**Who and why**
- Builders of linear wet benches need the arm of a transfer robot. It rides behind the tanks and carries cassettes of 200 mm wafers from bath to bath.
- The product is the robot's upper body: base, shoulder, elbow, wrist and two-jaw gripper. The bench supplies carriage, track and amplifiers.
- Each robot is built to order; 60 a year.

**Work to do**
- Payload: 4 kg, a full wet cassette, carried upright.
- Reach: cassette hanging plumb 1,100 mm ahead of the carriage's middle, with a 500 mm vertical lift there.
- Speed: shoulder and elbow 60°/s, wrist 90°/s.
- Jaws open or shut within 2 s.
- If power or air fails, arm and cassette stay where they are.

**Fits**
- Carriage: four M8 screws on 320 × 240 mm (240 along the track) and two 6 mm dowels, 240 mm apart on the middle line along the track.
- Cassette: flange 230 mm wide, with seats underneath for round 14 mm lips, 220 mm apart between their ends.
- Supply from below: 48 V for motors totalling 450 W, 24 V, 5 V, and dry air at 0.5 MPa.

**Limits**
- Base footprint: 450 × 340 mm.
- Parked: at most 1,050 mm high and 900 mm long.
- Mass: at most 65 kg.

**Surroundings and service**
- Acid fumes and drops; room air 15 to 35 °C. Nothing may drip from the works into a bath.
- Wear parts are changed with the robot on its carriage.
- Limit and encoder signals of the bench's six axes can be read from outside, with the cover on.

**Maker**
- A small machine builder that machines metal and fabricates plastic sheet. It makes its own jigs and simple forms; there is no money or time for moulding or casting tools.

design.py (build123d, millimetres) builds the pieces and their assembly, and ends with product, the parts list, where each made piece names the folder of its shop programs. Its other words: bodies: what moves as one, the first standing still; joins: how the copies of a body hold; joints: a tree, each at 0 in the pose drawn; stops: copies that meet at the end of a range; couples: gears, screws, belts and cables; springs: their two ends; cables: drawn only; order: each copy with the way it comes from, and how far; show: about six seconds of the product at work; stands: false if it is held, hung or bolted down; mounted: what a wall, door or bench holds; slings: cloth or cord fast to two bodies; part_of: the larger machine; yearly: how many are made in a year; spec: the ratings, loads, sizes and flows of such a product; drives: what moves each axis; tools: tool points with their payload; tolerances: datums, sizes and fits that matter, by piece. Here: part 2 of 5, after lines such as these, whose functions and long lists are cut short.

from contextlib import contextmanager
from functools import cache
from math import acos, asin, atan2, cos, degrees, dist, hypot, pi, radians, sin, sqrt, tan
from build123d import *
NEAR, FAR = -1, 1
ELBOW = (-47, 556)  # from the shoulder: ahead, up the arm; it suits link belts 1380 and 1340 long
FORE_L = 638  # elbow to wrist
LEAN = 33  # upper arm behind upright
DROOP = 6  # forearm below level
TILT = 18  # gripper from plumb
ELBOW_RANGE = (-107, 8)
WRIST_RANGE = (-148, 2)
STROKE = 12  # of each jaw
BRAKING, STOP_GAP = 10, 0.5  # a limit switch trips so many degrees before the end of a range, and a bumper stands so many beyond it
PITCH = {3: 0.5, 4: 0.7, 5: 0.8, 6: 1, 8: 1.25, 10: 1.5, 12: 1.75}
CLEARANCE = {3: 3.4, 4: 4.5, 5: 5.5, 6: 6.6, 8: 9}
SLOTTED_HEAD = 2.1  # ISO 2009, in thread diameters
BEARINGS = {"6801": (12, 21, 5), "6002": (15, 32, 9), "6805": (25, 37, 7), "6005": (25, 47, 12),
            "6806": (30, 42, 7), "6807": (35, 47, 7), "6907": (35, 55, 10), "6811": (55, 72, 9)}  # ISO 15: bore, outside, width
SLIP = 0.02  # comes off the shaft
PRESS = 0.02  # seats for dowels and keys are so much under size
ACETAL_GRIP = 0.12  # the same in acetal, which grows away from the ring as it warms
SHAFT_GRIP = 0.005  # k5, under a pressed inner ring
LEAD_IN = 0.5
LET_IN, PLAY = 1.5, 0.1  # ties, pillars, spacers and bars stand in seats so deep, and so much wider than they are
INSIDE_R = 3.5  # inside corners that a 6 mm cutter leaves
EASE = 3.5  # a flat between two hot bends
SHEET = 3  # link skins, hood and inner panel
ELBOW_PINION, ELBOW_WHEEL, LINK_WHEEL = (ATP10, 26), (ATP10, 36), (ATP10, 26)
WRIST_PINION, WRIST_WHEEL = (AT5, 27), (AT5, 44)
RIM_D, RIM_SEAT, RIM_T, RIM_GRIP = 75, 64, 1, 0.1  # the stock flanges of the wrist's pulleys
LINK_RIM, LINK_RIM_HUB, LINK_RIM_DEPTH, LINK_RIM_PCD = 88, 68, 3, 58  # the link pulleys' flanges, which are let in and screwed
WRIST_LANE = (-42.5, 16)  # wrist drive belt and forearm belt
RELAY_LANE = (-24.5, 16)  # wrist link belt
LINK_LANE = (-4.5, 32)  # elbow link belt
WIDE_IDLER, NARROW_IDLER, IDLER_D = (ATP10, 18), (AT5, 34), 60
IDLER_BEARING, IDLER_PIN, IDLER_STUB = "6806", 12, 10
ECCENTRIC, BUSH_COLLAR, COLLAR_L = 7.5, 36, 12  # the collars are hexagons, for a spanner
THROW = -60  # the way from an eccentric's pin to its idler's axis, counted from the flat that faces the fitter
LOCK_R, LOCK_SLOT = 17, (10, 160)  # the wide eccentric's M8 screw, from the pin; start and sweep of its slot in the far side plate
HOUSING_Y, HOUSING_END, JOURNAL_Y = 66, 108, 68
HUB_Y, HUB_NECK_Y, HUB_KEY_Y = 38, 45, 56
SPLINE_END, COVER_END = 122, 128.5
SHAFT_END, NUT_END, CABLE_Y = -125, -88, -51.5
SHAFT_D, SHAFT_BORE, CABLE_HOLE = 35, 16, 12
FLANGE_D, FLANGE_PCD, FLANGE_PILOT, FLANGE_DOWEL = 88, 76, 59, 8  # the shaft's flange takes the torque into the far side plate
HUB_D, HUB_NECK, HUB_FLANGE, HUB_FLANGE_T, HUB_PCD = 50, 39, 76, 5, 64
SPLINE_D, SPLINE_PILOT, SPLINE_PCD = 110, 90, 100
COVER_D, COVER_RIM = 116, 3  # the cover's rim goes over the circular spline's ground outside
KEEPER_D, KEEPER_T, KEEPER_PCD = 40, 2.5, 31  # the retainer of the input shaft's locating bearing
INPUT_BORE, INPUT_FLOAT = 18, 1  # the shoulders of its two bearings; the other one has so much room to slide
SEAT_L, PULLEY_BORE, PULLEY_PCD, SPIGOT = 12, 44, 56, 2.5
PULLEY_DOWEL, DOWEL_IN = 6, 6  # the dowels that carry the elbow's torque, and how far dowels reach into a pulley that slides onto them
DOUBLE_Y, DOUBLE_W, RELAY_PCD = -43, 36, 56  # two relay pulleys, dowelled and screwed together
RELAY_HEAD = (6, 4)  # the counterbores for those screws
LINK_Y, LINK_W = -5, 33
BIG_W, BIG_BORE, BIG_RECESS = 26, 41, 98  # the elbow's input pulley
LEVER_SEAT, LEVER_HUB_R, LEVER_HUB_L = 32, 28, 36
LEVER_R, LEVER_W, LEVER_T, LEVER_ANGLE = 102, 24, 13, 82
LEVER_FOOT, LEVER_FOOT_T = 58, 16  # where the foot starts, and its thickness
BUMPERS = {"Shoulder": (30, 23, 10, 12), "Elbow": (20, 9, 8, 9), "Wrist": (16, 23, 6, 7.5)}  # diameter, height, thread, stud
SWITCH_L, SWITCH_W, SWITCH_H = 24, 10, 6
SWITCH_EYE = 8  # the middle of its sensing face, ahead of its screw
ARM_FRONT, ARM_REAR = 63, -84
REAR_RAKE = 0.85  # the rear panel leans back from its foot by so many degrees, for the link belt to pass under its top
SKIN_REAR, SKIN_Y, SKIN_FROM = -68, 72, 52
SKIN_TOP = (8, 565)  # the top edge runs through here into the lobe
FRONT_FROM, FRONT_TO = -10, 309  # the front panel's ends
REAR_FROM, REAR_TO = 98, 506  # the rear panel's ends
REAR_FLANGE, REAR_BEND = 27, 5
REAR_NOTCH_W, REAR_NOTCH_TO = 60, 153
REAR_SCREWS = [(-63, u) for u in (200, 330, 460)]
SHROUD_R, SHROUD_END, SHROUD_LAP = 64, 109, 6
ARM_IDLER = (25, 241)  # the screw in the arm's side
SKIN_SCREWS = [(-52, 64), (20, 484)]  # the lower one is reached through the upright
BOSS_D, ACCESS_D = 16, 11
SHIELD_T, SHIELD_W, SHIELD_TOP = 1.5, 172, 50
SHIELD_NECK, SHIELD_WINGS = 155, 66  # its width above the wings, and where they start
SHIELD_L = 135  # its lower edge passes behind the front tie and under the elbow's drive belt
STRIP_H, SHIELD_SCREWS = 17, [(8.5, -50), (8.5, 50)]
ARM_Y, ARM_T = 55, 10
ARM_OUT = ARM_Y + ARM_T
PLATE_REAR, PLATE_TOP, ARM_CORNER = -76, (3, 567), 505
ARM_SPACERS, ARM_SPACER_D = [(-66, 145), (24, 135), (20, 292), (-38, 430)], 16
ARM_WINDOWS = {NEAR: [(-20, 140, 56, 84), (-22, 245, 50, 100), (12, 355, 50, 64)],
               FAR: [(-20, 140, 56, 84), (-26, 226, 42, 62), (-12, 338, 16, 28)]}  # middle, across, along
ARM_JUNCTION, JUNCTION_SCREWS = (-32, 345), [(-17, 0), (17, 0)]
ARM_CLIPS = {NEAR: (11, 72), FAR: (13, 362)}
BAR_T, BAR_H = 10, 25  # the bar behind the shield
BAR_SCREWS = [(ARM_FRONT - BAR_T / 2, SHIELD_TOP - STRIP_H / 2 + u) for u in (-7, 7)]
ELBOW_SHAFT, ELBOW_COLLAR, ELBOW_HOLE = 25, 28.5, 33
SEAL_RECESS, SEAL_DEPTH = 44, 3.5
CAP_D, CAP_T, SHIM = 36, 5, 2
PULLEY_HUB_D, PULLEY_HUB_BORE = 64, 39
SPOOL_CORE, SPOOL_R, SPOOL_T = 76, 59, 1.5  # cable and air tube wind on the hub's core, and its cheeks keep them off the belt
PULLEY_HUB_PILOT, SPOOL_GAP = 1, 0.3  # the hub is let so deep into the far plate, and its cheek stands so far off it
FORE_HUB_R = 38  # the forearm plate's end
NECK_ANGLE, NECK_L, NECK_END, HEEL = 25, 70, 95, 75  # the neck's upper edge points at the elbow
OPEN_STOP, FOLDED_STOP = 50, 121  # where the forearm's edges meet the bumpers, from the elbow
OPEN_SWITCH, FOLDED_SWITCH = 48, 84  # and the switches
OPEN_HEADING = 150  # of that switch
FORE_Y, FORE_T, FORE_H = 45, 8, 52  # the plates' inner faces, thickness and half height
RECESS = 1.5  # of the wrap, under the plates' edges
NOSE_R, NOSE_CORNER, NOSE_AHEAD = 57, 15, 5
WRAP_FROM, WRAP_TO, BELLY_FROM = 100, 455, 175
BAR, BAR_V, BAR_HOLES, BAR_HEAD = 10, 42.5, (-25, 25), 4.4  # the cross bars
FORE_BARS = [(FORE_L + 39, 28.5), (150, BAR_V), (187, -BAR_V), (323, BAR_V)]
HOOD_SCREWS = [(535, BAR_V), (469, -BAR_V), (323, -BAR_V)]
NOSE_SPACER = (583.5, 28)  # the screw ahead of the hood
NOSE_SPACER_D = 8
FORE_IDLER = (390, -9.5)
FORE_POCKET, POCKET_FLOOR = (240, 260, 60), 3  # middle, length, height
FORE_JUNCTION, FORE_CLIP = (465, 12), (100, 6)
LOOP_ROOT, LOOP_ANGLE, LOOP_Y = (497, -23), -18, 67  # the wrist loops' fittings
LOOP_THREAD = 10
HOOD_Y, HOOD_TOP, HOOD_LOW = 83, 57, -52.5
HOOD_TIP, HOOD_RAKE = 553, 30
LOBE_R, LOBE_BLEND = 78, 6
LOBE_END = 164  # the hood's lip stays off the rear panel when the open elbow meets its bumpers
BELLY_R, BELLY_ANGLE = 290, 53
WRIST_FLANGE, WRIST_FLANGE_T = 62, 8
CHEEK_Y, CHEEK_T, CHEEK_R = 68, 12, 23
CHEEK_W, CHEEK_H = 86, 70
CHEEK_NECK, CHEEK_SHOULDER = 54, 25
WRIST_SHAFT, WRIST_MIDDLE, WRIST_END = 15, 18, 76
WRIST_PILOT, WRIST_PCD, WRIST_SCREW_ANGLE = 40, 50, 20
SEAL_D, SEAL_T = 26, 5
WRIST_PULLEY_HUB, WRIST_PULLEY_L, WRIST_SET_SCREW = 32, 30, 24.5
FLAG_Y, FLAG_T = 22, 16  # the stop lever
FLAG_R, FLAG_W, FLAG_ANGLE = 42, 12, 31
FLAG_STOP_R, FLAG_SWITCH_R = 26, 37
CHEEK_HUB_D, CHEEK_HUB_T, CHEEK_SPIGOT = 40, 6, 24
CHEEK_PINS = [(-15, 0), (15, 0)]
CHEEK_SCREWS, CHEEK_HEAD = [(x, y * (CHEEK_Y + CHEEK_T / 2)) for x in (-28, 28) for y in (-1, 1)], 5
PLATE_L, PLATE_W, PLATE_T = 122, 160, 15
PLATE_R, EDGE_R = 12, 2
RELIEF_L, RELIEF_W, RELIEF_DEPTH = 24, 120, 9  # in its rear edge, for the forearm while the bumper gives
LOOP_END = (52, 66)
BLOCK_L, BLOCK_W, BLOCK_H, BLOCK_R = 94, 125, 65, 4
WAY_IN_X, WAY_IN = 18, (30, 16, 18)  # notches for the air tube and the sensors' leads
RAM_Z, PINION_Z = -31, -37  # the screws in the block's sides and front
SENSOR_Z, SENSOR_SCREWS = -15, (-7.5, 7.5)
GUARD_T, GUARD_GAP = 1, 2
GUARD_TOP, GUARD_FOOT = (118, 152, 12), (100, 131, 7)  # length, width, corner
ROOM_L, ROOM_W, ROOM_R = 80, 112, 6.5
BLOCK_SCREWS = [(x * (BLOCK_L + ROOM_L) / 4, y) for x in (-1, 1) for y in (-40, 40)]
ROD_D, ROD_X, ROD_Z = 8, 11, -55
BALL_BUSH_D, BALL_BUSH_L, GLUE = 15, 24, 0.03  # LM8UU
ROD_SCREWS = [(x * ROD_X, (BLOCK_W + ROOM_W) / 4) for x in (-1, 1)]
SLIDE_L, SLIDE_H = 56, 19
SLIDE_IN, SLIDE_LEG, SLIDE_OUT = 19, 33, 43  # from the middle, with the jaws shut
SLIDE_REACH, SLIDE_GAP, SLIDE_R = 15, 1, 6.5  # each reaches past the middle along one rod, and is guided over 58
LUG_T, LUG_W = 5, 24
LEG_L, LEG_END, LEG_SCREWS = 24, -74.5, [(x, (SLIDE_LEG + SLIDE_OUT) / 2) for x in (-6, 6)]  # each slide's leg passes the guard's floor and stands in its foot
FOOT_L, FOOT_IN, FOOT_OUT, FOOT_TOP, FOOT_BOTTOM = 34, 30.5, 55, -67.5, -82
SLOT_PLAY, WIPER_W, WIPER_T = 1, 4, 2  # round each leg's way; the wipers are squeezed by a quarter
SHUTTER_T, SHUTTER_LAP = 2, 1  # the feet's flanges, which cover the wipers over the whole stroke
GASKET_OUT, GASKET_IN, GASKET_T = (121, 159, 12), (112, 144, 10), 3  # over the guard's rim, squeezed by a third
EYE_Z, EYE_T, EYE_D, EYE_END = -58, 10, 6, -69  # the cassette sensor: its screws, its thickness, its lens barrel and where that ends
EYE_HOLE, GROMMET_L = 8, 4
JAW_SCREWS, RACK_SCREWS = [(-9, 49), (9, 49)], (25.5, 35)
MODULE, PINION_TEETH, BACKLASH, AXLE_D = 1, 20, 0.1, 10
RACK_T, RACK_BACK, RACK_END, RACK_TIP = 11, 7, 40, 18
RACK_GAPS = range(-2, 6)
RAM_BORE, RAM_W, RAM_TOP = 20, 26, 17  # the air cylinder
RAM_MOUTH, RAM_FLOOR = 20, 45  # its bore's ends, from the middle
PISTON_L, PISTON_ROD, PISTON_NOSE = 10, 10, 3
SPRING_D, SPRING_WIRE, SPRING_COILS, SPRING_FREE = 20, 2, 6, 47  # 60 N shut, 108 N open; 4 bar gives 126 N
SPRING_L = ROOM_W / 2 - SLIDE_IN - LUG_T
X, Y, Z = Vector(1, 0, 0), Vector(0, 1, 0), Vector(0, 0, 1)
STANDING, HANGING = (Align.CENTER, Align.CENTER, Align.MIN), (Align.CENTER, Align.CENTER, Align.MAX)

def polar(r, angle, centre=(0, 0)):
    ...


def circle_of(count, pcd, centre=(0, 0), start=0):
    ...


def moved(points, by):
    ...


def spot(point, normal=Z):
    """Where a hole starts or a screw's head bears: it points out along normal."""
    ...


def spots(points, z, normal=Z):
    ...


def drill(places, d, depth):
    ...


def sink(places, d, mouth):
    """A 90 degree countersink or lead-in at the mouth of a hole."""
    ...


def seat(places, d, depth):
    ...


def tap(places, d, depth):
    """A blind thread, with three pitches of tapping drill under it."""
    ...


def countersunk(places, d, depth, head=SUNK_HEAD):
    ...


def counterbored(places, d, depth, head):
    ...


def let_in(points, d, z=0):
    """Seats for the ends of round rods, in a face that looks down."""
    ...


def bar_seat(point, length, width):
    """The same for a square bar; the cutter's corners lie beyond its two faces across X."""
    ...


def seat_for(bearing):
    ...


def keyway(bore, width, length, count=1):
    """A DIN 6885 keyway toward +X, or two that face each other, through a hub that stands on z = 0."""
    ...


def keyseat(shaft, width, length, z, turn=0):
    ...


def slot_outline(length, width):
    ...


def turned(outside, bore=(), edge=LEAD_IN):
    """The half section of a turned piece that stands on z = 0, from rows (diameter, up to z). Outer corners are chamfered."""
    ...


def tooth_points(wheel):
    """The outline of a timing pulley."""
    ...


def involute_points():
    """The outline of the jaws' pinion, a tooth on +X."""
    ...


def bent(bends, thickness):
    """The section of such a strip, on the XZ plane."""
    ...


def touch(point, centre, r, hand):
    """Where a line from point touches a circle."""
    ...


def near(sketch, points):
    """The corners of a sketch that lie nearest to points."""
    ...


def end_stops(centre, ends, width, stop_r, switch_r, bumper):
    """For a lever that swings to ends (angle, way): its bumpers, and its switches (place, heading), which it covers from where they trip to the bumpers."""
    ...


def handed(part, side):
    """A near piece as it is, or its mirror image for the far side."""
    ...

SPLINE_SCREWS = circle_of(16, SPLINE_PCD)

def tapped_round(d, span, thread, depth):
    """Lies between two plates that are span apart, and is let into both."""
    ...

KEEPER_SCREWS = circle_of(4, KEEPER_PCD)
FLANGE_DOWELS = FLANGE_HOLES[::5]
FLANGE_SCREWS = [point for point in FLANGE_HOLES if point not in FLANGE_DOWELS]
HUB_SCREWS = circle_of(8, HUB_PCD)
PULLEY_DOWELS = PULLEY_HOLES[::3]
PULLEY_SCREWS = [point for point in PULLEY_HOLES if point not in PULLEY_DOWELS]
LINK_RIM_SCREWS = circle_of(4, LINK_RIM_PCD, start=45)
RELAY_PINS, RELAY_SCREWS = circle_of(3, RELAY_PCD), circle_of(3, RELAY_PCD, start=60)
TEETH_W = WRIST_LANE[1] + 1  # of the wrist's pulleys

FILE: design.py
@cache
def make_reducer_cover():
    """Centres on the circular spline's 110 h6 outside. Its 6801 alone locates the input shaft."""
    height = COVER_END - SPLINE_END + COVER_RIM
    with BuildPart() as cover:
        revolve(turned([(COVER_D, height)], [(SPLINE_D, COVER_RIM), (seat_for("6801"), COVER_RIM + BEARINGS["6801"][2]), (INPUT_BORE, height)]))
        countersunk(spots(SPLINE_SCREWS, height), 5, height - COVER_RIM)
        drill(spots(KEEPER_SCREWS, height), 3, height - COVER_RIM)
    return cover.part


@cache
def make_input_retainer():
    with BuildPart() as retainer:
        Cylinder(KEEPER_D / 2, KEEPER_T, align=STANDING)
        drill([spot((0, 0, KEEPER_T))], INPUT_BORE, KEEPER_T)
        countersunk(spots(KEEPER_SCREWS, 0, -Z), 3, KEEPER_T)
    return retainer.part


@cache
def make_arm_hub():
    """Carries the near side plate, in which its flange lies. It stands on its inner end."""
    with BuildPart() as hub:
        rows = [(HUB_NECK, HUB_NECK_Y), (HUB_D - SLIP, ARM_OUT - HUB_FLANGE_T), (HUB_FLANGE, ARM_OUT), (40, JOURNAL_Y)]
        revolve(turned([(d, y - HUB_Y) for d, y in rows], [(SHAFT_D, JOURNAL_Y - HUB_Y)]))
        keyway(SHAFT_D, 10, JOURNAL_Y - HUB_Y, 2)
        drill([spot((0, HUB_D / 2, -CABLE_Y - HUB_Y), Y)], CABLE_HOLE, HUB_D / 2)
        drill(spots(HUB_SCREWS, ARM_OUT - HUB_Y), 5, HUB_FLANGE_T)
    return hub.part


def ring(outside, bore, length, edge=0.3):
    with BuildPart() as piece:
        revolve(turned([(outside, length)], [(bore, length)], edge))
    return piece.part


@cache
def make_shoulder_spacer():
    """One of the four is faced to suit, so that the stack is as wide as the arm."""
    return ring(38.5, SHAFT_D + 0.1, SEAT_L)


def toothed(wheel, start=0):
    with BuildSketch(Plane.XY.offset(start)) as outline:
        Polygon(*tooth_points(wheel), align=None)
    return outline.sketch


def teeth_on_step(wheel, width, steps, first=RIM_GRIP):
    """A pulley's teeth, on a step that is so much larger than its flange's bore; with two steps, there is another on top."""
    extrude(toothed(wheel, RIM_T), amount=width)
    Cylinder((RIM_SEAT + first) / 2, RIM_T, align=STANDING)
    with Locations((0, 0, RIM_T)):
        Cylinder((RIM_SEAT + RIM_GRIP) / 2, width + (steps - 1) * RIM_T, align=STANDING)


@cache
def make_inner_relay_pulley():
    """The relay pulleys run on 6807s at the shoulder, and on 6005s at the elbow. The flange between the two lies loose on this one's step, and their screws clamp it."""
    length = TEETH_W + 2 * RIM_T
    with BuildPart() as pulley:
        teeth_on_step(WRIST_WHEEL, TEETH_W, 2, -PLAY)
        drill([spot((0, 0, length))], PULLEY_BORE, length)
        seat([spot((0, 0, length))], seat_for("6807"), SEAT_L)
        seat(spots(RELAY_PINS, 0, -Z), 4 + SLIP, length)
        tap(spots(RELAY_SCREWS, 0, -Z), 3, 9)
    return pulley.part


@cache
def make_outer_relay_pulley():
    """Its dowels are pressed in on the bench, and slide into the inner pulley by hand."""
    length = TEETH_W + RIM_T
    with BuildPart() as pulley:
        teeth_on_step(WRIST_WHEEL, TEETH_W, 1)
        drill([spot((0, 0, length))], PULLEY_BORE, length)
        seat([spot((0, 0, 0), -Z)], seat_for("6807"), SEAT_L + RIM_T)
        drill(spots(RELAY_PINS, length), 4 - PRESS, length)
        drill(spots(RELAY_SCREWS, length), CLEARANCE[3], length)
        drill(spots(RELAY_SCREWS, 0, -Z), *RELAY_HEAD)
    return pulley.part


@cache
def make_link_pulley():
    """What it is dowelled and screwed to guides the belt's far edge."""
    with BuildPart() as pulley:
        extrude(toothed(LINK_WHEEL), amount=LINK_W)
        seat([spot((0, 0, LINK_W))], PULLEY_BORE, LINK_W)
        seat([spot((0, 0, 0), -Z)], LINK_RIM_HUB + PLAY, LINK_RIM_DEPTH)
        seat([spot((0, 0, LINK_RIM_DEPTH), -Z)], seat_for("6807"), SEAT_L - LINK_RIM_DEPTH)
        tap(spots(LINK_RIM_SCREWS, LINK_RIM_DEPTH, -Z), 3, 8)
        tap(spots(PULLEY_SCREWS, LINK_W), 4, 12)
        seat(spots(PULLEY_DOWELS, LINK_W), PULLEY_DOWEL + SLIP, DOWEL_IN + 2)
    return pulley.part


@cache
def make_link_flange():
    """Comes off for a change of belt."""
    height = RIM_T + LINK_RIM_DEPTH
    with BuildPart() as flange:
        revolve(turned([(LINK_RIM, RIM_T), (LINK_RIM_HUB, height)], [(BEARINGS["6807"][1] + 1, height)], edge=0.3))
        countersunk(spots(LINK_RIM_SCREWS, 0, -Z), 3, height)
    return flange.part


BIG_WEB = HUB_Y + 1 - LINK_Y - LINK_W  # under the screws' heads


@cache
def make_elbow_input_pulley():
    with BuildPart() as pulley:
        extrude(toothed(ELBOW_WHEEL, SPIGOT), amount=BIG_W)
        revolve(turned([(PULLEY_BORE - SLIP, SPIGOT + 1)]))
        drill([spot((0, 0, SPIGOT + BIG_W))], BIG_BORE, SPIGOT + BIG_W)
        drill([spot((0, 0, SPIGOT + BIG_W))], BIG_RECESS, BIG_W - BIG_WEB)
        seat([spot((0, 0, SPIGOT + BIG_WEB))], seat_for("6807"), BEARINGS["6807"][2] + 1)
        drill(spots(PULLEY_SCREWS, SPIGOT + BIG_WEB), CLEARANCE[4], BIG_WEB)
        drill(spots(PULLEY_DOWELS, SPIGOT + BIG_WEB), PULLEY_DOWEL - PRESS, BIG_WEB)
    return pulley.part


@cache
def make_stop_lever():
    """Its foot passes over the limit switches and meets the bumpers with its whole height; its arm clears the housing's screws."""
    along = Rot(0, 0, LEVER_ANGLE)
    waist = [polar(side * LEVER_W / 2, LEVER_ANGLE + 90, polar(LEVER_FOOT, LEVER_ANGLE)) for side in (-1, 1)]
    with BuildPart() as lever:
        with BuildSketch() as outline:
            Circle(LEVER_HUB_R)
            Polygon(*waist, touch(waist[1], (0, 0), LEVER_HUB_R, 1), touch(waist[0], (0, 0), LEVER_HUB_R, -1), align=None)
            with Locations(along):
                RectangleRounded(LEVER_R, LEVER_W, 3, align=(Align.MIN, Align.CENTER))
            fillet(near(outline, waist), 15)
        extrude(amount=LEVER_FOOT_T)
        with Locations(along * Pos(LEVER_FOOT, 0, LEVER_T)):
            Box(2 * LEVER_FOOT, 2 * LEVER_FOOT, LEVER_FOOT_T, align=(Align.MAX, Align.CENTER, Align.MIN), mode=Mode.SUBTRACT)
        Cylinder(LEVER_HUB_R, LEVER_HUB_L, align=STANDING)
        seat([spot((0, 0, LEVER_HUB_L))], LEVER_SEAT, LEVER_HUB_L)
        keyway(LEVER_SEAT, 10, LEVER_HUB_L, 2)
        drill([spot((0, -LEVER_HUB_R, LEVER_FOOT_T / 2), -Y)], 5, LEVER_HUB_R)
    return lever.part


# ---------------------------------------------------------------- Upper arm

def on_forearm(point, elbow):
    """A point of the forearm in the upper arm's coordinates, with the elbow at that angle."""
    return polar(hypot(*point), degrees(atan2(point[1], point[0])) - DROOP - LEAN - elbow, ELBOW)


OPEN, FOLDED = ELBOW_RANGE
ELBOW_BUMPER_R = BUMPERS["Elbow"][0] / 2
ELBOW_BUMPERS = [on_forearm(polar(ELBOW_BUMPER_R, NECK_ANGLE + 90, polar(OPEN_STOP, NECK_ANGLE)), OPEN - STOP_GAP),
                 on_forearm((FOLDED_STOP, -FORE_H - ELBOW_BUMPER_R), FOLDED + STOP_GAP)]
ELBOW_SWITCHES = [(polar(-SWITCH_EYE, OPEN_HEADING, on_forearm(polar(OPEN_SWITCH, NECK_ANGLE), OPEN + BRAKING)), OPEN_HEADING),
                  (on_forearm((FOLDED_SWITCH + SWITCH_EYE, -FORE_H), FOLDED - BRAKING), 180 - DROOP - LEAN - FOLDED + BRAKING)]  # place, heading
SHIELD_BAR = (ARM_FRONT - BAR_T / 2, SHIELD_TOP - STRIP_H / 2)


def arm_plate(side):
    """Its inner face lies on z = 0."""
    lobe = SHROUD_R - SHEET - 0.5
    with BuildPart() as plate:
        with BuildSketch() as outline:
            heel = (PLATE_REAR, REAR_FROM)
            Polygon((ARM_FRONT, 0), (ARM_FRONT, ARM_CORNER), PLATE_TOP, (PLATE_REAR, ELBOW[1]), heel, touch(heel, (0, 0), ARM_FRONT, 1), align=None)
            Circle(ARM_FRONT)
            with Locations(ELBOW):
                Circle(lobe)
            fillet(near(outline, [(PLATE_REAR, ELBOW[1] - lobe), polar(lobe, 0, ELBOW), (ARM_FRONT, ARM_CORNER)]), 6.5)
            for n, u, across, along in ARM_WINDOWS[side]:
                with Locations((n, u)):
                    RectangleRounded(across, along, min(12, across / 2 - 1), mode=Mode.SUBTRACT)
        extrude(amount=ARM_T)
        drill(spots([ELBOW], 0, -Z), SEAL_RECESS, SEAL_DEPTH)
        seat(spots([ELBOW], SEAL_DEPTH, -Z), ELBOW_SHAFT, ARM_T)
        seat(spots([ARM_IDLER], 0, -Z), IDLER_STUB, ARM_T)
        countersunk(spots(ARM_SPACERS, ARM_T), 6, ARM_T)
        let_in(ARM_SPACERS, ARM_SPACER_D)
        countersunk(spots(BAR_SCREWS, ARM_T), 4, ARM_T)
        bar_seat(SHIELD_BAR, BAR_T, BAR_H)
        drill(spots(ELBOW_BUMPERS, ARM_T), BUMPERS["Elbow"][2], ARM_T)
        drill(spots(REAR_SCREWS + [ARM_CLIPS[side]], ARM_T), 4, ARM_T)
        drill(spots(SKIN_SCREWS, ARM_T), 5, ARM_T)
        if side == NEAR:
            drill([spot((0, 0, ARM_T))], HUB_FLANGE + 0.5, HUB_FLANGE_T)
            seat([spot((0, 0, ARM_T - HUB_FLANGE_T))], HUB_D, ARM_T)
            countersunk(spots(HUB_SCREWS, 0, -Z), 5, ARM_T)
        else:
            seat([spot((0, 0, 0), -Z)], FLANGE_PILOT, ARM_T)
            drill(spots(FLANGE_SCREWS, ARM_T), 6, ARM_T)
            drill(spots(FLANGE_DOWELS, ARM_T), FLANGE_DOWEL - PRESS, ARM_T)
            drill(spots([place for place, _ in ELBOW_SWITCHES] + [(ARM_JUNCTION[0], ARM_JUNCTION[1] + u) for u, _ in JUNCTION_SCREWS], ARM_T), 3, ARM_T)
            with BuildSketch() as slot:
                with BuildLine():
                    way = CenterArc(ARM_IDLER, LOCK_R, *LOCK_SLOT)
                SlotArc(way, CLEARANCE[8])
            extrude(slot.sketch, amount=ARM_T, dir=Z, mode=Mode.SUBTRACT)
            for place, heading in ELBOW_SWITCHES:  # a pocket for each switch, and a way out for its lead
                along = Location((*place, 0), (0, 0, heading))
                extrude(along * slot_outline(SWITCH_L + 1, SWITCH_W + 1), amount=SWITCH_H, mode=Mode.SUBTRACT)
                extrude(along * Pos(-SWITCH_L / 2 - 7, 0, 0) * slot_outline(22, 7), amount=ARM_T, mode=Mode.SUBTRACT)
    return handed(plate.part, side)


@cache
def make_near_arm_plate():
    return arm_plate(NEAR)

@cache
def make_far_arm_plate():
    return arm_plate(FAR)


@cache
def make_arm_spacer():
    return tapped_round(ARM_SPACER_D, 2 * ARM_Y, 6, 14)


@cache
def make_shield_bar():
    with BuildPart() as bar:
        end = ARM_Y + LET_IN
        Box(BAR_T, BAR_H, 2 * end)
        holes = [(0, u - SHIELD_BAR[1]) for _, u in BAR_SCREWS]
        tap(spots(holes, end) + spots(holes, -end, -Z), 4, 13)
        drill([spot((BAR_T / 2, 0, y), X) for _, y in SHIELD_SCREWS], 4, BAR_T)
    return bar.part


@cache
def make_arm_idler_pin():
    """Pressed into the far plate; the near plate slides on and off."""
    with BuildPart() as pin:
        revolve(turned([(IDLER_STUB + PRESS, SKIN_Y - ARM_Y), (IDLER_PIN - SLIP, SKIN_Y + ARM_Y), (IDLER_STUB - SLIP, 2 * SKIN_Y)], edge=0.3))
        tap([spot((0, 0, 0), -Z), spot((0, 0, 2 * SKIN_Y))], 5, 10)
    return pin.part


def idler(wheel, lane):
    """Held between its two bearings by the shoulder in its bore. Without a wheel it is a plain roller."""
    width, (_, outside, seat_l) = lane[1] + 2, BEARINGS[IDLER_BEARING]
    with BuildPart() as roller:
        if wheel:
            extrude(toothed(wheel), amount=width)
        else:
            revolve(turned([(IDLER_D, width)]))
        drill([spot((0, 0, width))], outside - 3, width)
        seat([spot((0, 0, 0), -Z), spot((0, 0, width))], seat_for(IDLER_BEARING) if wheel else outside - ACETAL_GRIP, seat_l)
    return roller.part


@cache
def make_wide_idler():
    return idler(WIDE_IDLER, LINK_LANE)


@cache
def make_narrow_idler():
    return idler(NARROW_IDLER, RELAY_LANE)


@cache
def make_forearm_idler():
    return idler(None, WRIST_LANE)


PIN_AT = polar(-ECCENTRIC, THROW)
LOCK_AT = polar(LOCK_R, THROW, PIN_AT)
WIDE_COLLAR = ARM_Y - sum(LINK_LANE) - 1  # it reaches to the far side plate


def eccentric(lane, collar):
    """A bush that is turned on its pin with a spanner to tighten the belt."""
    length, bore = collar + lane[1] + 2, BEARINGS[IDLER_BEARING][0]
    revolve(turned([(bore + 2.5, collar), (bore + SHAFT_GRIP, length)], edge=0.3))
    hexagon(BUSH_COLLAR, collar - 1, turn=30)
    drill([spot((*PIN_AT, length))], IDLER_PIN, length)


@cache
def make_wide_eccentric():
    """An M8 screw clamps it to the far side plate, and holds 30 Nm. The belt, at 1700 N a span, turns it back with 3 Nm, and with 6 Nm in an emergency stop."""
    with BuildPart() as bush:
        eccentric(LINK_LANE, WIDE_COLLAR)
        tap([spot((*LOCK_AT, 0), -Z)], 8, 16)
    return bush.part


@cache
def make_narrow_eccentric():
    """Its set screw holds 4.5 Nm; the wrist's belts, at 350 N a span, turn it back with 1 Nm."""
    with BuildPart() as bush:
        eccentric(RELAY_LANE, COLLAR_L)
        drill([spot((BUSH_COLLAR / 2, PIN_AT[1], (COLLAR_L - 1) / 2), X)], 6, BUSH_COLLAR / 2 - PIN_AT[0])
    return bush.part


@cache
def make_arm_skin():
    with BuildPart() as skin:
        with BuildSketch() as outline:
            Polygon((ARM_FRONT, FRONT_FROM), (ARM_FRONT, ARM_CORNER + 4), SKIN_TOP, (SKIN_REAR, ELBOW[1]),
                    (SKIN_REAR, SKIN_FROM), (SKIN_FROM, SKIN_FROM), (SKIN_FROM, FRONT_FROM), align=None)
            with Locations(ELBOW):
                Circle(SHROUD_R)
            fillet(near(outline, [(SKIN_FROM, SKIN_FROM), polar(SHROUD_R, 0, ELBOW), (SKIN_REAR, ELBOW[1] - SHROUD_R), (ARM_FRONT, ARM_CORNER)]), 6)
        extrude(amount=SHEET)
        drill(spots(SKIN_SCREWS + [ARM_IDLER], SHEET), CLEARANCE[5], SHEET)
    return skin.part


@cache
def make_skin_boss():
    return ring(BOSS_D, CLEARANCE[5], SKIN_Y - ARM_OUT, edge=0)


@cache
def make_front_panel():
    with BuildPart() as panel:
        Box(FRONT_TO - FRONT_FROM, 2 * (SKIN_Y + SHEET), SHEET, align=(Align.MIN, Align.CENTER, Align.MIN))
        drill(spots(moved(SHIELD_SCREWS, (FRONT_TO - SHIELD_TOP, 0)), SHEET), CLEARANCE[4], SHEET)
    return panel.part


REAR_BENDS = [REAR_FLANGE, (90, REAR_BEND), 2 * (ARM_OUT - REAR_BEND), (90, REAR_BEND), REAR_FLANGE]
REAR_DEPTH = SHEET + REAR_BEND + REAR_FLANGE
REAR_FOOT = Location((ARM_REAR, REAR_FROM, 0), (0, 0, REAR_RAKE))  # on its outer face


def on_rear_panel(point):
    """How far a point of the upper arm lies ahead of the rear panel's outer face, and up from its foot."""
    return tuple((REAR_FOOT.inverse() * Pos(*point)).position)[:2]


@cache
def make_rear_panel():
    """A channel: X runs from a flange's edge to the rear, Y up the arm from its lower end."""
    width = 2 * (ARM_OUT + SHEET)
    with BuildPart() as panel:
        extrude(bent(REAR_BENDS, SHEET), amount=REAR_TO - REAR_FROM, dir=Y)
        with Locations((REAR_DEPTH, 0, width / 2)):
            Box(4 * SHEET, 2 * (REAR_NOTCH_TO - REAR_FROM), REAR_NOTCH_W, mode=Mode.SUBTRACT)
        drill(spots([(REAR_DEPTH - n, u) for n, u in map(on_rear_panel, REAR_SCREWS)], width), CLEARANCE[4], width)
    return panel.part


# The shroud laps the rear panel, kicks out, and curves round the elbow
SHROUD_KICK = degrees(acos((on_rear_panel(ELBOW)[0] + 2 * SHEET) / hypot(SHROUD_R + SHEET, EASE)) - atan2(EASE, SHROUD_R + SHEET))
SHROUD_BENDS = [SHROUD_LAP, (SHROUD_KICK, SHEET), EASE, (SHROUD_END - 180 - REAR_RAKE - SHROUD_KICK, SHROUD_R - SHEET)]
SHROUD_FROM = on_rear_panel(ELBOW)[1] - (SHROUD_R + SHEET) * sin(radians(SHROUD_KICK)) - EASE * cos(radians(SHROUD_KICK)) - SHROUD_LAP


@cache
def make_elbow_shroud():
    with BuildPart() as shroud:
        extrude(bent(SHROUD_BENDS, SHEET), amount=SKIN_Y - 0.4, both=True)
    return shroud.part


@cache
def make_splash_shield():
    """Swings with the arm, down behind the inner panel."""
    with BuildPart() as shield:
        Box(SHIELD_L, SHIELD_W, SHIELD_T, align=(Align.MIN, Align.CENTER, Align.MIN))
        with Locations((0, -SHIELD_W / 2), (0, SHIELD_W / 2)):
            Box(2 * SHIELD_WINGS, SHIELD_W - SHIELD_NECK, 4 * SHIELD_T, mode=Mode.SUBTRACT)
        drill(spots(SHIELD_SCREWS, SHIELD_T), CLEARANCE[4], SHIELD_T)
    return shield.part


@cache
def make_shield_strip():
    with BuildPart() as strip:
        with BuildSketch():
            RectangleRounded(STRIP_H, SHIELD_NECK, 2, align=(Align.MIN, Align.CENTER))
        extrude(amount=SHEET)
        drill(spots(SHIELD_SCREWS, SHEET), CLEARANCE[4], SHEET)
    return strip.part


# ---------------------------------------------------------------- Elbow

ELBOW_END = ARM_OUT - 0.5
FORE_SEAT_END = FORE_Y + BEARINGS["6805"][2]


@cache
def make_elbow_shaft():
    rows = [(ELBOW_SHAFT, LINK_Y + SEAT_L), (ELBOW_COLLAR, FORE_Y), (ELBOW_SHAFT, ELBOW_END)]
    with BuildPart() as shaft:
        revolve(turned([(d - SLIP, y + ELBOW_END) for d, y in rows]))
        tap([spot((0, 0, 0), -Z), spot((0, 0, 2 * ELBOW_END))], 6, 15)
    return shaft.part


@cache
def make_elbow_cap():
    with BuildPart() as cap:
        revolve(turned([(CAP_D, CAP_T)]))
        countersunk([spot((0, 0, CAP_T))], 6, CAP_T)
    return cap.part


@cache
def make_seal_collar():
    return ring(ELBOW_COLLAR, ELBOW_SHAFT + 0.1, ARM_Y + SEAL_DEPTH - FORE_SEAT_END)


@cache
def make_elbow_spacer():
    return ring(ELBOW_COLLAR, ELBOW_SHAFT + 0.1, DOUBLE_W - 2 * SEAT_L)


@cache
def make_elbow_shim():
    return ring(ELBOW_COLLAR, ELBOW_SHAFT + 0.1, SHIM, edge=0)


PULLEY_HUB_L = FORE_Y + PULLEY_HUB_PILOT - LINK_Y - LINK_W + SPIGOT
SPOOL_END = PULLEY_HUB_L - PULLEY_HUB_PILOT - SPOOL_GAP


@cache
def make_pulley_hub():
    """Holds the link pulley off the forearm's plate, on which only its pilot's face bears, under the screws. Its four dowels reach into both, and carry the torque."""
    rows = [(PULLEY_BORE - SLIP, SPIGOT), (2 * SPOOL_R, SPIGOT + SPOOL_T), (SPOOL_CORE, SPOOL_END - SPOOL_T), (2 * SPOOL_R, SPOOL_END), (PULLEY_HUB_D - SLIP, PULLEY_HUB_L)]
    with BuildPart() as hub:
        revolve(turned(rows, [(PULLEY_HUB_BORE, PULLEY_HUB_L)], edge=0.3))
        drill(spots(PULLEY_SCREWS, PULLEY_HUB_L), CLEARANCE[4], PULLEY_HUB_L - SPIGOT)
        drill(spots(PULLEY_DOWELS, PULLEY_HUB_L), PULLEY_DOWEL - PRESS, PULLEY_HUB_L - SPIGOT)
    return hub.part


# ---------------------------------------------------------------- Forearm and hood

WRIST = (FORE_L, 0)
NOSE = (FORE_L + NOSE_AHEAD, NOSE_R - FORE_H)  # centre of the nose's arc
NOSE_FLAT = (2 * FORE_H - NOSE_R - NOSE_CORNER) * sqrt(2) - NOSE_R + NOSE_CORNER  # between that arc and the top corner
NOSE_FROM = NOSE[0] + (NOSE_R - NOSE_CORNER - NOSE_FLAT) / sqrt(2)
WRAP_IN = RECESS + SHEET
WRAP_BENDS = [NOSE_FROM - WRAP_FROM, (-45, NOSE_CORNER - WRAP_IN), NOSE_FLAT, (-135, NOSE_R - WRAP_IN), NOSE[0] - WRAP_TO]
ALL_BARS = FORE_BARS + HOOD_SCREWS
TOP_SCREWS = [(x, y) for x, v in ALL_BARS if v == BAR_V for y in BAR_HOLES]
LOW_SCREWS = [(x, y) for x, v in ALL_BARS if v == -BAR_V for y in BAR_HOLES]
WRIST_SCREWS = circle_of(3, WRIST_PCD, start=WRIST_SCREW_ANGLE)
KEY_ANGLE = 90 - TILT + DROOP  # the wrist shaft's keys point to the gripper's top
FLAG_ENDS = [(KEY_ANGLE + FLAG_ANGLE - end, way) for end, way in zip(WRIST_RANGE, (1, -1))]
WRIST_BUMPERS, WRIST_SWITCHES = end_stops(WRIST, FLAG_ENDS, FLAG_W, FLAG_STOP_R, FLAG_SWITCH_R, BUMPERS["Wrist"][0])
SIDE_SCREWS = FORE_BARS + [NOSE_SPACER, FORE_IDLER]


def forearm_plate(side):
    """Its inner face lies on z = 0. The neck passes under the shroud when the elbow opens."""
    heel, neck = (HEEL, -FORE_H), [polar(FORE_HUB_R, NECK_ANGLE), (NECK_L, NECK_L * tan(radians(NECK_ANGLE))), (NECK_END, FORE_H)]
    corner = polar(NOSE_CORNER, 45, (NOSE_FROM, FORE_H - NOSE_CORNER))
    with BuildPart() as plate:
        with BuildSketch() as outline:
            with BuildLine():
                Polyline(*neck, (NOSE_FROM, FORE_H))
                RadiusArc((NOSE_FROM, FORE_H), corner, NOSE_CORNER)
                Line(corner, polar(NOSE_R, 45, NOSE))
                CenterArc(NOSE, NOSE_R, -90, 135)
                Polyline((NOSE[0], -FORE_H), heel, touch(heel, (0, 0), FORE_HUB_R, -1))
                ThreePointArc(touch(heel, (0, 0), FORE_HUB_R, -1), (-FORE_HUB_R, 0), neck[0])
            make_face()
            fillet(near(outline, neck), 6.5)
        extrude(amount=FORE_T, dir=Z)
        with BuildSketch():
            with Locations((FORE_POCKET[0], 0)):
                RectangleRounded(*FORE_POCKET[1:], 10)
        extrude(amount=FORE_T - POCKET_FLOOR, mode=Mode.SUBTRACT)
        drill([spot((0, 0, FORE_T))], ELBOW_HOLE, FORE_T)
        pilot = PULLEY_HUB_PILOT if side == FAR else 0
        seat([spot((0, 0, pilot), -Z)], seat_for("6805"), FORE_SEAT_END - FORE_Y - pilot)
        drill(spots([WRIST], FORE_T), WRIST_PILOT, FORE_T)
        sink(spots([WRIST], FORE_T), WRIST_PILOT, WRIST_PILOT + 2 * LEAD_IN)
        drill(spots(moved(WRIST_SCREWS, WRIST), FORE_T), 4, FORE_T)
        counterbored(spots(SIDE_SCREWS, FORE_T), 4, FORE_T, BAR_HEAD)
        drill(spots(HOOD_SCREWS, FORE_T), CLEARANCE[4], FORE_T)
        for point in ALL_BARS:
            bar_seat(point, BAR, BAR)
        for point, d in ((FORE_IDLER, IDLER_PIN), (NOSE_SPACER, NOSE_SPACER_D)):  # these two keep the wrist's bores in line
            drill(spots([point], 0, -Z), d, LET_IN)
        drill(spots([LOOP_ROOT], FORE_T), LOOP_THREAD, FORE_T)
        if side == FAR:
            drill([spot((0, 0, 0), -Z)], PULLEY_HUB_D, pilot)
            countersunk(spots(PULLEY_SCREWS, FORE_T), 4, FORE_T)
            drill(spots(PULLEY_DOWELS, FORE_T), PULLEY_DOWEL + SLIP, FORE_T)
            drill(spots(WRIST_BUMPERS, FORE_T), BUMPERS["Wrist"][2], FORE_T)
            tap(spots([place for place, _ in WRIST_SWITCHES], 0, -Z), 3, 4.5)
            drill(spots(moved(JUNCTION_SCREWS, FORE_JUNCTION), FORE_T), 3, FORE_T)
            drill(spots([FORE_CLIP], FORE_T), 4, FORE_T)
    return handed(plate.part, side)


@cache
def make_near_forearm_plate():
    return forearm_plate(NEAR)


@cache
def make_far_forearm_plate():
    return forearm_plate(FAR)


@cache
def make_forearm_bar():
    with BuildPart() as bar:
        end = FORE_Y + LET_IN
        Box(BAR, BAR, 2 * end)
        tap([spot((0, 0, end)), spot((0, 0, -end), -Z)], 4, 12)
        drill([spot((0, BAR / 2, y), Y) for y in BAR_HOLES], 4, BAR)
    return bar.part


@cache
def make_forearm_idler_pin():
    return tapped_round(IDLER_PIN - SLIP, 2 * FORE_Y, 4, 12)


@cache
def make_nose_spacer():
    return tapped_round(NOSE_SPACER_D - SLIP, 2 * FORE_Y, 4, 12)


@cache
def make_nose_wrap():
    """Covers the top, the nose and the front of the underside."""
    with BuildPart() as wrap:
        extrude(bent(WRAP_BENDS, SHEET), amount=FORE_Y - 0.3, both=True)
        drill(spots(moved(TOP_SCREWS, (-WRAP_FROM, 0)), SHEET), CLEARANCE[4], SHEET)
        drill(spots([(x - WRAP_FROM, y) for x, y in LOW_SCREWS if x > WRAP_TO], -2 * (FORE_H - WRAP_IN)), CLEARANCE[4], SHEET)
    return wrap.part


@cache
def make_underside_strip():
    with BuildPart() as strip:
        Box(WRAP_TO - BELLY_FROM - 0.5, 2 * (FORE_Y - 0.3), SHEET, align=(Align.MIN, Align.CENTER, Align.MIN))
        drill(spots([(x - BELLY_FROM, y) for x, y in LOW_SCREWS if x < WRAP_TO], SHEET), CLEARANCE[4], SHEET)
    return strip.part


# The hood's top runs back from the tip, kicks up, and curves over the elbow
LOBE_FROM = degrees(asin((HOOD_TOP + LOBE_BLEND) / hypot(LOBE_R + LOBE_BLEND, EASE)) + atan2(EASE, LOBE_R + LOBE_BLEND))
LOBE_FOOT = (LOBE_R + LOBE_BLEND) * cos(radians(LOBE_FROM)) + EASE * sin(radians(LOBE_FROM))
HOOD_BENDS = [HOOD_TIP - LOBE_FOOT, (LOBE_FROM - 90, LOBE_BLEND), EASE, (LOBE_END - LOBE_FROM, LOBE_R - SHEET)]


def hood_cheek(side):
    belly = polar(BELLY_R - LOBE_R, BELLY_ANGLE)
    chin = (belly[0] + sqrt(BELLY_R ** 2 - (belly[1] - HOOD_LOW) ** 2), HOOD_LOW)
    kick = polar(LOBE_BLEND, 180 + LOBE_FROM, (LOBE_FOOT, HOOD_TOP + LOBE_BLEND))
    with BuildPart() as cheek:
        with BuildSketch() as outline:
            with BuildLine():
                Polyline(chin, (HOOD_TIP - (HOOD_TOP - HOOD_LOW) * tan(radians(HOOD_RAKE)), HOOD_LOW), (HOOD_TIP, HOOD_TOP), (LOBE_FOOT, HOOD_TOP))
                RadiusArc((LOBE_FOOT, HOOD_TOP), kick, LOBE_BLEND)
                Line(kick, polar(LOBE_R, LOBE_FROM))
                CenterArc((0, 0), LOBE_R, LOBE_FROM, 180 + BELLY_ANGLE - LOBE_FROM)
                RadiusArc(polar(LOBE_R, 180 + BELLY_ANGLE), chin, -BELLY_R)
            make_face()
            fillet(near(outline, [chin]), 4)
        extrude(amount=SHEET, dir=Z)
        countersunk(spots(HOOD_SCREWS, SHEET), 4, SHEET, SLOTTED_HEAD)
    return handed(cheek.part, side)


@cache
def make_near_hood_cheek():
    return hood_cheek(NEAR)


@cache
def make_far_hood_cheek():
    return hood_cheek(FAR)


@cache
def make_hood_top():
    with BuildPart() as top:
        extrude(bent(HOOD_BENDS, SHEET), amount=HOOD_Y, both=True)
    return top.part


# ---------------------------------------------------------------- Wrist

WRIST_HOUSING_L = FORE_T + WRIST_FLANGE_T
WRIST_KEYS = [(WRIST_MIDDLE, 6, 25, DOUBLE_Y - RIM_T + WRIST_PULLEY_L / 2), (WRIST_MIDDLE, 6, 14, FLAG_Y + FLAG_T / 2)]
CHEEK_KEYS = [(WRIST_SHAFT, 5, 12, side * (CHEEK_Y + 0.5)) for side in (NEAR, FAR)]


@cache
def make_wrist_housing():
    """Seats a 6002 inside and a lip seal outside."""
    with BuildPart() as housing:
        revolve(turned([(WRIST_PILOT - SLIP, FORE_T), (WRIST_FLANGE, WRIST_HOUSING_L)], [(seat_for("6002"), BEARINGS["6002"][2]), (23, WRIST_HOUSING_L - SEAL_T), (SEAL_D, WRIST_HOUSING_L)]))
        countersunk(spots(WRIST_SCREWS, WRIST_HOUSING_L), 4, WRIST_FLANGE_T)
    return housing.part


@cache
def make_wrist_shaft():
    with BuildPart() as shaft:
        revolve(turned([(WRIST_SHAFT - SLIP, WRIST_END - FORE_Y), (WRIST_MIDDLE - SLIP, WRIST_END + FORE_Y), (WRIST_SHAFT - SLIP, 2 * WRIST_END)]))
        for d, width, length, y in WRIST_KEYS + CHEEK_KEYS:
            keyseat(d, width, length, y + WRIST_END)
        tap([spot((0, 0, 0), -Z), spot((0, 0, 2 * WRIST_END))], 6, 14)
    return shaft.part


@cache
def make_wrist_pulley():
    with BuildPart() as pulley:
        teeth_on_step(WRIST_WHEEL, TEETH_W, 2)
        revolve(turned([(WRIST_PULLEY_HUB, WRIST_PULLEY_L)]))
        seat([spot((0, 0, WRIST_PULLEY_L))], WRIST_MIDDLE, WRIST_PULLEY_L)
        keyway(WRIST_MIDDLE, 6, WRIST_PULLEY_L)
        drill([spot((-WRIST_PULLEY_HUB / 2, 0, WRIST_SET_SCREW), -X)], 5, WRIST_PULLEY_HUB / 2)
    return pulley.part


@cache
def make_wrist_lever():
    with BuildPart() as lever:
        with BuildSketch() as outline:
            Circle(WRIST_PULLEY_HUB / 2)
            with Locations(Rot(0, 0, -FLAG_ANGLE)):
                RectangleRounded(FLAG_R, FLAG_W, 2, align=(Align.MIN, Align.CENTER))
            fillet(near(outline, [polar(WRIST_PULLEY_HUB / 2, -FLAG_ANGLE + aside) for aside in (-22, 22)]), INSIDE_R)
        extrude(amount=FLAG_T)
        seat([spot((0, 0, FLAG_T))], WRIST_MIDDLE, FLAG_T)
        keyway(WRIST_MIDDLE, 6, FLAG_T)
        drill([spot((-WRIST_PULLEY_HUB / 2, 0, FLAG_T / 2), -X)], 5, WRIST_PULLEY_HUB / 2)
    return lever.part


CHEEK_HUB_L = CHEEK_HUB_T + WRIST_END - CHEEK_Y


@cache
def make_cheek_hub():
    """Keyed to the shaft; its two pins drive the plastic cheek."""
    with BuildPart() as hub:
        revolve(turned([(CHEEK_HUB_D, CHEEK_HUB_T), (CHEEK_SPIGOT + 0.08, CHEEK_HUB_L)], [(WRIST_SHAFT, CHEEK_HUB_L)]))
        keyway(WRIST_SHAFT, 5, CHEEK_HUB_L)
        drill(spots([(v, x) for x, v in CHEEK_PINS], CHEEK_HUB_T), 4 - PRESS, CHEEK_HUB_T)
    return hub.part


@cache
def make_wrist_cheek():
    necks = [(x * CHEEK_NECK / 2, -CHEEK_SHOULDER) for x in (1, -1)]
    with BuildPart() as cheek:
        with BuildSketch() as outline:
            Circle(CHEEK_R)
            Polygon(necks[0], touch(necks[0], (0, 0), CHEEK_R, 1), touch(necks[1], (0, 0), CHEEK_R, -1), necks[1], align=None)
            with Locations((0, -CHEEK_H)):
                Rectangle(CHEEK_W, CHEEK_H - CHEEK_SHOULDER, align=(Align.CENTER, Align.MIN))
            fillet(near(outline, necks), INSIDE_R)
        extrude(amount=CHEEK_T)
        seat([spot((0, 0, 0), -Z)], CHEEK_SPIGOT, WRIST_END - CHEEK_Y)
        drill([spot((0, 0, CHEEK_T))], CLEARANCE[6], CHEEK_T)
        drill(spots(CHEEK_PINS, 0, -Z), 4, 7)
        tap([spot((x, -CHEEK_H, CHEEK_T / 2), -Y) for x, y in CHEEK_SCREWS if y > 0], 5, 19)
    return cheek.part


# ---------------------------------------------------------------- Gripper

PORT = (0, RAM_FLOOR - 2)
PINION_R = MODULE * PINION_TEETH / 2
SLIDE_TOP = ROD_Z + SLIDE_H / 2
SLOT_Y = (SLIDE_LEG + SLIDE_OUT + STROKE) / 2  # the middle of a slot in the guard's floor
SLOT_SIZE = (LEG_L + 2 * SLOT_PLAY, SLIDE_OUT - SLIDE_LEG + STROKE + 2 * SLOT_PLAY)
EYE = ((EYE_T - ROOM_L) / 2, 0)
SENSORS = {"Jaw sensor": (1, SENSOR_Z), "Cassette sensor": (-1, EYE_Z)}  # on the front or the rear wall, and how high


@cache
def make_gripper_plate():
    with BuildPart() as plate:
        with BuildSketch():
            RectangleRounded(PLATE_L, PLATE_W, PLATE_R)
        extrude(amount=PLATE_T)
        fillet(plate.edges().group_by(Axis.Z)[-1], EDGE_R)
        with BuildSketch(Plane.XY.offset(PLATE_T)):
            with Locations((-PLATE_L / 2, 0)):
                RectangleRounded(2 * RELIEF_L, RELIEF_W, 6.5)
        extrude(amount=-RELIEF_DEPTH, mode=Mode.SUBTRACT)
        drill(spots(CHEEK_SCREWS, 0, -Z), CLEARANCE[5], PLATE_T)
        drill(spots(CHEEK_SCREWS, 0, -Z), 9, CHEEK_HEAD)
        countersunk(spots(BLOCK_SCREWS[:2], PLATE_T - RELIEF_DEPTH) + spots(BLOCK_SCREWS[2:], PLATE_T), 4, PLATE_T)
        drill(spots([(LOOP_END[0], side * LOOP_END[1]) for side in (NEAR, FAR)], PLATE_T), LOOP_THREAD, PLATE_T)
        tap([spot((0, -PLATE_W / 2, PLATE_T / 2), -Y)], 6, 14)
    return plate.part


@cache
def make_actuator_block():
    with BuildPart() as block:
        with BuildSketch():
            RectangleRounded(BLOCK_L, BLOCK_W, BLOCK_R)
            RectangleRounded(ROOM_L, ROOM_W, ROOM_R, mode=Mode.SUBTRACT)
        extrude(amount=-BLOCK_H)
        with Locations(*[(side * WAY_IN_X, side * ROOM_W / 2, 0) for side in (NEAR, FAR)]):
            Box(*WAY_IN, align=HANGING, mode=Mode.SUBTRACT)
        tap(spots(BLOCK_SCREWS, 0), 4, 12)
        tap(spots(BLOCK_SCREWS, -BLOCK_H, -Z), 3, 9)
        for side in (NEAR, FAR):
            drill([spot((0, side * BLOCK_W / 2, RAM_Z), Y * side)], CLEARANCE[5], BLOCK_W / 4)
        drill([spot((x * BLOCK_L / 2, y, z), X * x) for x, z in SENSORS.values() for y in SENSOR_SCREWS], CLEARANCE[3], BLOCK_L / 4)
        drill([spot((BLOCK_L / 2, 0, PINION_Z), X)], CLEARANCE[6], BLOCK_L / 4)
        drill([spot((x, BLOCK_W / 2, ROD_Z), Y) for x in (-ROD_X, ROD_X)], ROD_D + SLIP, BLOCK_W)
        drill(spots(ROD_SCREWS, -BLOCK_H, -Z), 3, BLOCK_H + ROD_Z)
    return block.part


def ball_bushes(side):
    """Where they start in a slide: x, y."""
    return [(x, side * SLIDE_OUT) for x in (-ROD_X, ROD_X)] + [(side * ROD_X, side * (BALL_BUSH_L - SLIDE_REACH))]


def slide(side):
    """Rides on three ball bushes, with its leg in the jaw's foot. The near one has a lug for the piston and the spring."""
    def span(inner, outer):
        return Locations((0, side * (inner + outer) / 2))

    crook = (SLIDE_GAP, SLIDE_IN)
    corners = [(SLIDE_L / 2, SLIDE_OUT), (-SLIDE_L / 2, SLIDE_OUT), (-SLIDE_L / 2, SLIDE_IN), crook, (SLIDE_GAP, -SLIDE_REACH), (SLIDE_L / 2, -SLIDE_REACH)]
    with BuildPart() as piece:
        with BuildSketch(Plane.XY.offset(SLIDE_TOP)) as outline:
            Polygon(*[(side * x, side * y) for x, y in corners], align=None)
            fillet(near(outline, [(side * crook[0], side * crook[1])]), SLIDE_R)
        extrude(amount=-SLIDE_H)
        with BuildSketch(Plane.XY.offset(LEG_END)):
            with span(SLIDE_LEG, SLIDE_OUT):
                RectangleRounded(LEG_L, SLIDE_OUT - SLIDE_LEG, INSIDE_R)
        extrude(amount=SLIDE_TOP - SLIDE_H - LEG_END)
        if side == NEAR:
            with BuildSketch(Plane.XY.offset(SLIDE_TOP)):
                with span(SLIDE_IN, SLIDE_IN + LUG_T):
                    Rectangle(LUG_W, LUG_T)
            extrude(amount=RAM_Z + SPRING_D / 2 + 1 - SLIDE_TOP)
            countersunk([spot((0, -SLIDE_IN - LUG_T, RAM_Z), -Y)], 4, LUG_T)
        drill([spot((x, side * SLIDE_OUT, ROD_Z), Y * side) for x in (-ROD_X, ROD_X)], BALL_BUSH_D + GLUE, SLIDE_OUT + SLIDE_REACH)
        tap([spot((SLIDE_L / 2, side * y, ROD_Z), X) for y in RACK_SCREWS], 3, 6)
        tap(spots([(x, side * y) for x, y in LEG_SCREWS], LEG_END, -Z), 4, 9.5)
    return piece.part


@cache
def make_near_slide():
    return slide(NEAR)


@cache
def make_far_slide():
    return slide(FAR)

@cache
def make_jaw_foot():
    """The far one."""
    lap = 2 * (WIPER_W + SHUTTER_LAP)
    with BuildPart() as foot:
        with BuildSketch(Plane.XY.offset(FOOT_TOP)):
            with Locations((0, SLOT_Y - STROKE / 2)):
                RectangleRounded(SLOT_SIZE[0] + lap, SLOT_SIZE[1] + STROKE + lap, 4)
        extrude(amount=-SHUTTER_T)
        with BuildSketch(Plane.XY.offset(FOOT_TOP)):
            with Locations((0, FOOT_IN)):
                RectangleRounded(FOOT_L, FOOT_OUT - FOOT_IN, 4, align=(Align.CENTER, Align.MIN))
        extrude(amount=FOOT_BOTTOM - FOOT_TOP)
        with BuildSketch(Plane.XY.offset(FOOT_TOP)):
            with Locations((0, (SLIDE_LEG + SLIDE_OUT) / 2)):
                RectangleRounded(LEG_L + PLAY, SLIDE_OUT - SLIDE_LEG + PLAY, INSIDE_R)
        extrude(amount=LEG_END - FOOT_TOP, mode=Mode.SUBTRACT)
        countersunk(spots(LEG_SCREWS, FOOT_BOTTOM, -Z), 4, LEG_END - FOOT_BOTTOM)
        tap(spots(JAW_SCREWS, FOOT_BOTTOM, -Z), 5, 10)
    return foot.part


def rack(side):
    """Drawn as seen from the front, about the pinion's axis. The far one meshes under the pinion, the near one reaches over it."""
    low, tips = ROD_Z - 6 - PINION_Z, PINION_R - MODULE
    lean, half = tan(radians(20)), (pi * MODULE / 2 + BACKLASH) / 2
    with BuildPart() as piece:
        with BuildSketch() as outline:
            if side == FAR:
                Polygon((-RACK_TIP, low), (RACK_END, low), (RACK_END, -tips), (-RACK_TIP, -tips), align=None)
            else:
                crook = (-RACK_TIP - 2, tips)
                Polygon((-RACK_END, low), (crook[0], low), crook, (RACK_TIP, tips), (RACK_TIP, tips + RACK_BACK), (-RACK_END, tips + RACK_BACK), align=None)
                fillet(near(outline, [crook]), INSIDE_R)
            with Locations(*[Location((-side * k * pi * MODULE, -side * PINION_R), 90 + 90 * side) for k in RACK_GAPS]):
                Polygon((-half - lean * MODULE, -MODULE), (half + lean * MODULE, -MODULE), (half - 1.25 * lean * MODULE, 1.25 * MODULE),
                        (-half + 1.25 * lean * MODULE, 1.25 * MODULE), align=None, mode=Mode.SUBTRACT)
        extrude(amount=RACK_T)
        countersunk(spots([(side * y, ROD_Z - PINION_Z) for y in RACK_SCREWS], RACK_T), 3, RACK_T)
    return piece.part


@cache
def make_near_rack():
    return rack(NEAR)


@cache
def make_far_rack():
    return rack(FAR)


@cache
def make_pinion():
    with BuildPart() as pinion:
        with BuildSketch():
            Polygon(*involute_points(), align=None)
        extrude(amount=RACK_T)
        seat([spot((0, 0, RACK_T))], AXLE_D, RACK_T)
    return pinion.part


@cache
def make_pinion_axle():
    with BuildPart() as axle:
        revolve(turned([(AXLE_D - 0.05, RACK_T + 0.5), (AXLE_D + 3, RACK_T + 2.5)], edge=0.3))
        drill([spot((0, 0, 0), -Z)], 6, RACK_T + 2.5)
    return axle.part


RAM_L, RAM_DEPTH = ROOM_W / 2 - RAM_MOUTH, RAM_FLOOR - RAM_MOUTH


@cache
def make_cylinder():
    """Stands on its closed end, the port toward +Y."""
    with BuildPart() as barrel:
        with Locations((0, -RAM_W / 2)):
            Box(RAM_W, RAM_W / 2 + RAM_TOP, RAM_L, align=(Align.CENTER, Align.MIN, Align.MIN))
        drill([spot((0, 0, RAM_L))], RAM_BORE, RAM_DEPTH)
        sink([spot((0, 0, RAM_L))], RAM_BORE, RAM_BORE + 2)
        drill([spot((0, 0, 0), -Z)], 5, 6.8)
        drill([spot((0, 0, 0), -Z)], 5 - PITCH[5], 8.2)
        port = spot((0, RAM_TOP, ROOM_W / 2 - PORT[1]), Y)
        drill([port], 5, 4)
        drill([port], 5 - PITCH[5], 5.4)
        drill([port], 2, RAM_TOP - RAM_BORE / 2 + 1)
    return barrel.part


@cache
def make_piston():
    """Stands on its nose, which leaves room for the air."""
    length, middle = RAM_FLOOR + SLIDE_IN, PISTON_NOSE + PISTON_L / 2
    with BuildPart() as piston:
        revolve(turned([(8, PISTON_NOSE), (RAM_BORE - 0.1, middle - 1.3), (16.6, middle + 1.3), (RAM_BORE - 0.1, PISTON_NOSE + PISTON_L - 1), (PISTON_ROD, length)], edge=0.3))
        tap([spot((0, 0, length))], 4, 13)
    return piston.part


@cache
def make_spring_guide():
    """Centres the spring and stops the open jaws."""
    with BuildPart() as guide:
        revolve(turned([(SPRING_D - 2 * SPRING_WIRE - 1, SPRING_L - STROKE)]))
        tap([spot((0, 0, 0), -Z)], 5, 12)
    return guide.part


@cache
def make_closing_spring():
    with BuildPart() as spring:
        with BuildSketch():
            Circle(SPRING_D / 2)
            Circle(SPRING_D / 2 - SPRING_WIRE, mode=Mode.SUBTRACT)
        extrude(amount=SPRING_L)
    return spring.part


def guard_body(inset):
    """The guard's outside, or with its wall as inset the room in it."""
    with BuildPart() as body:
        for (length, width, r), z in ((GUARD_TOP, -GUARD_GAP), (GUARD_FOOT, -BLOCK_H - GUARD_T + inset)):
            with BuildSketch(Plane.XY.offset(z)):
                RectangleRounded(length - 2 * inset, width - 2 * inset, r - inset)
        loft(ruled=True)
        fillet(body.edges().group_by(Axis.Z)[0], GUARD_T + 1.5 - inset)
    return body.part


@cache
def make_guard():
    """Closes the works in: its rim presses into the gasket, the legs' slots have wipers, and the cassette sensor looks out through a grommet."""
    with BuildPart() as guard:
        add(guard_body(0))
        add(guard_body(GUARD_T), mode=Mode.SUBTRACT)
        with BuildSketch(Plane.XY.offset(-BLOCK_H)):
            with Locations((0, -SLOT_Y), (0, SLOT_Y)):
                RectangleRounded(*SLOT_SIZE, INSIDE_R)
        extrude(amount=-GUARD_T, mode=Mode.SUBTRACT)
        drill(spots(BLOCK_SCREWS, -BLOCK_H), CLEARANCE[3], GUARD_T)
        drill(spots([EYE], -BLOCK_H), EYE_HOLE, GUARD_T)
    return guard.part


def foam_frame(outside, inside, thickness):
    """Closed-cell foam with an adhesive back, drawn as cut; sizes are length, width, corner."""
    with BuildPart() as frame:
        with BuildSketch():
            RectangleRounded(*outside)
            RectangleRounded(*inside, mode=Mode.SUBTRACT)
        extrude(amount=thickness)
    return frame.part


@cache
def make_guard_gasket():
    return foam_frame(GASKET_OUT, GASKET_IN, GASKET_T)


@cache
def make_slot_wiper():
    """Its sliding face is PTFE film, and drags with 2 N."""
    return foam_frame([size + 2 * WIPER_W for size in SLOT_SIZE] + [INSIDE_R + WIPER_W], (*SLOT_SIZE, INSIDE_R), WIPER_T)
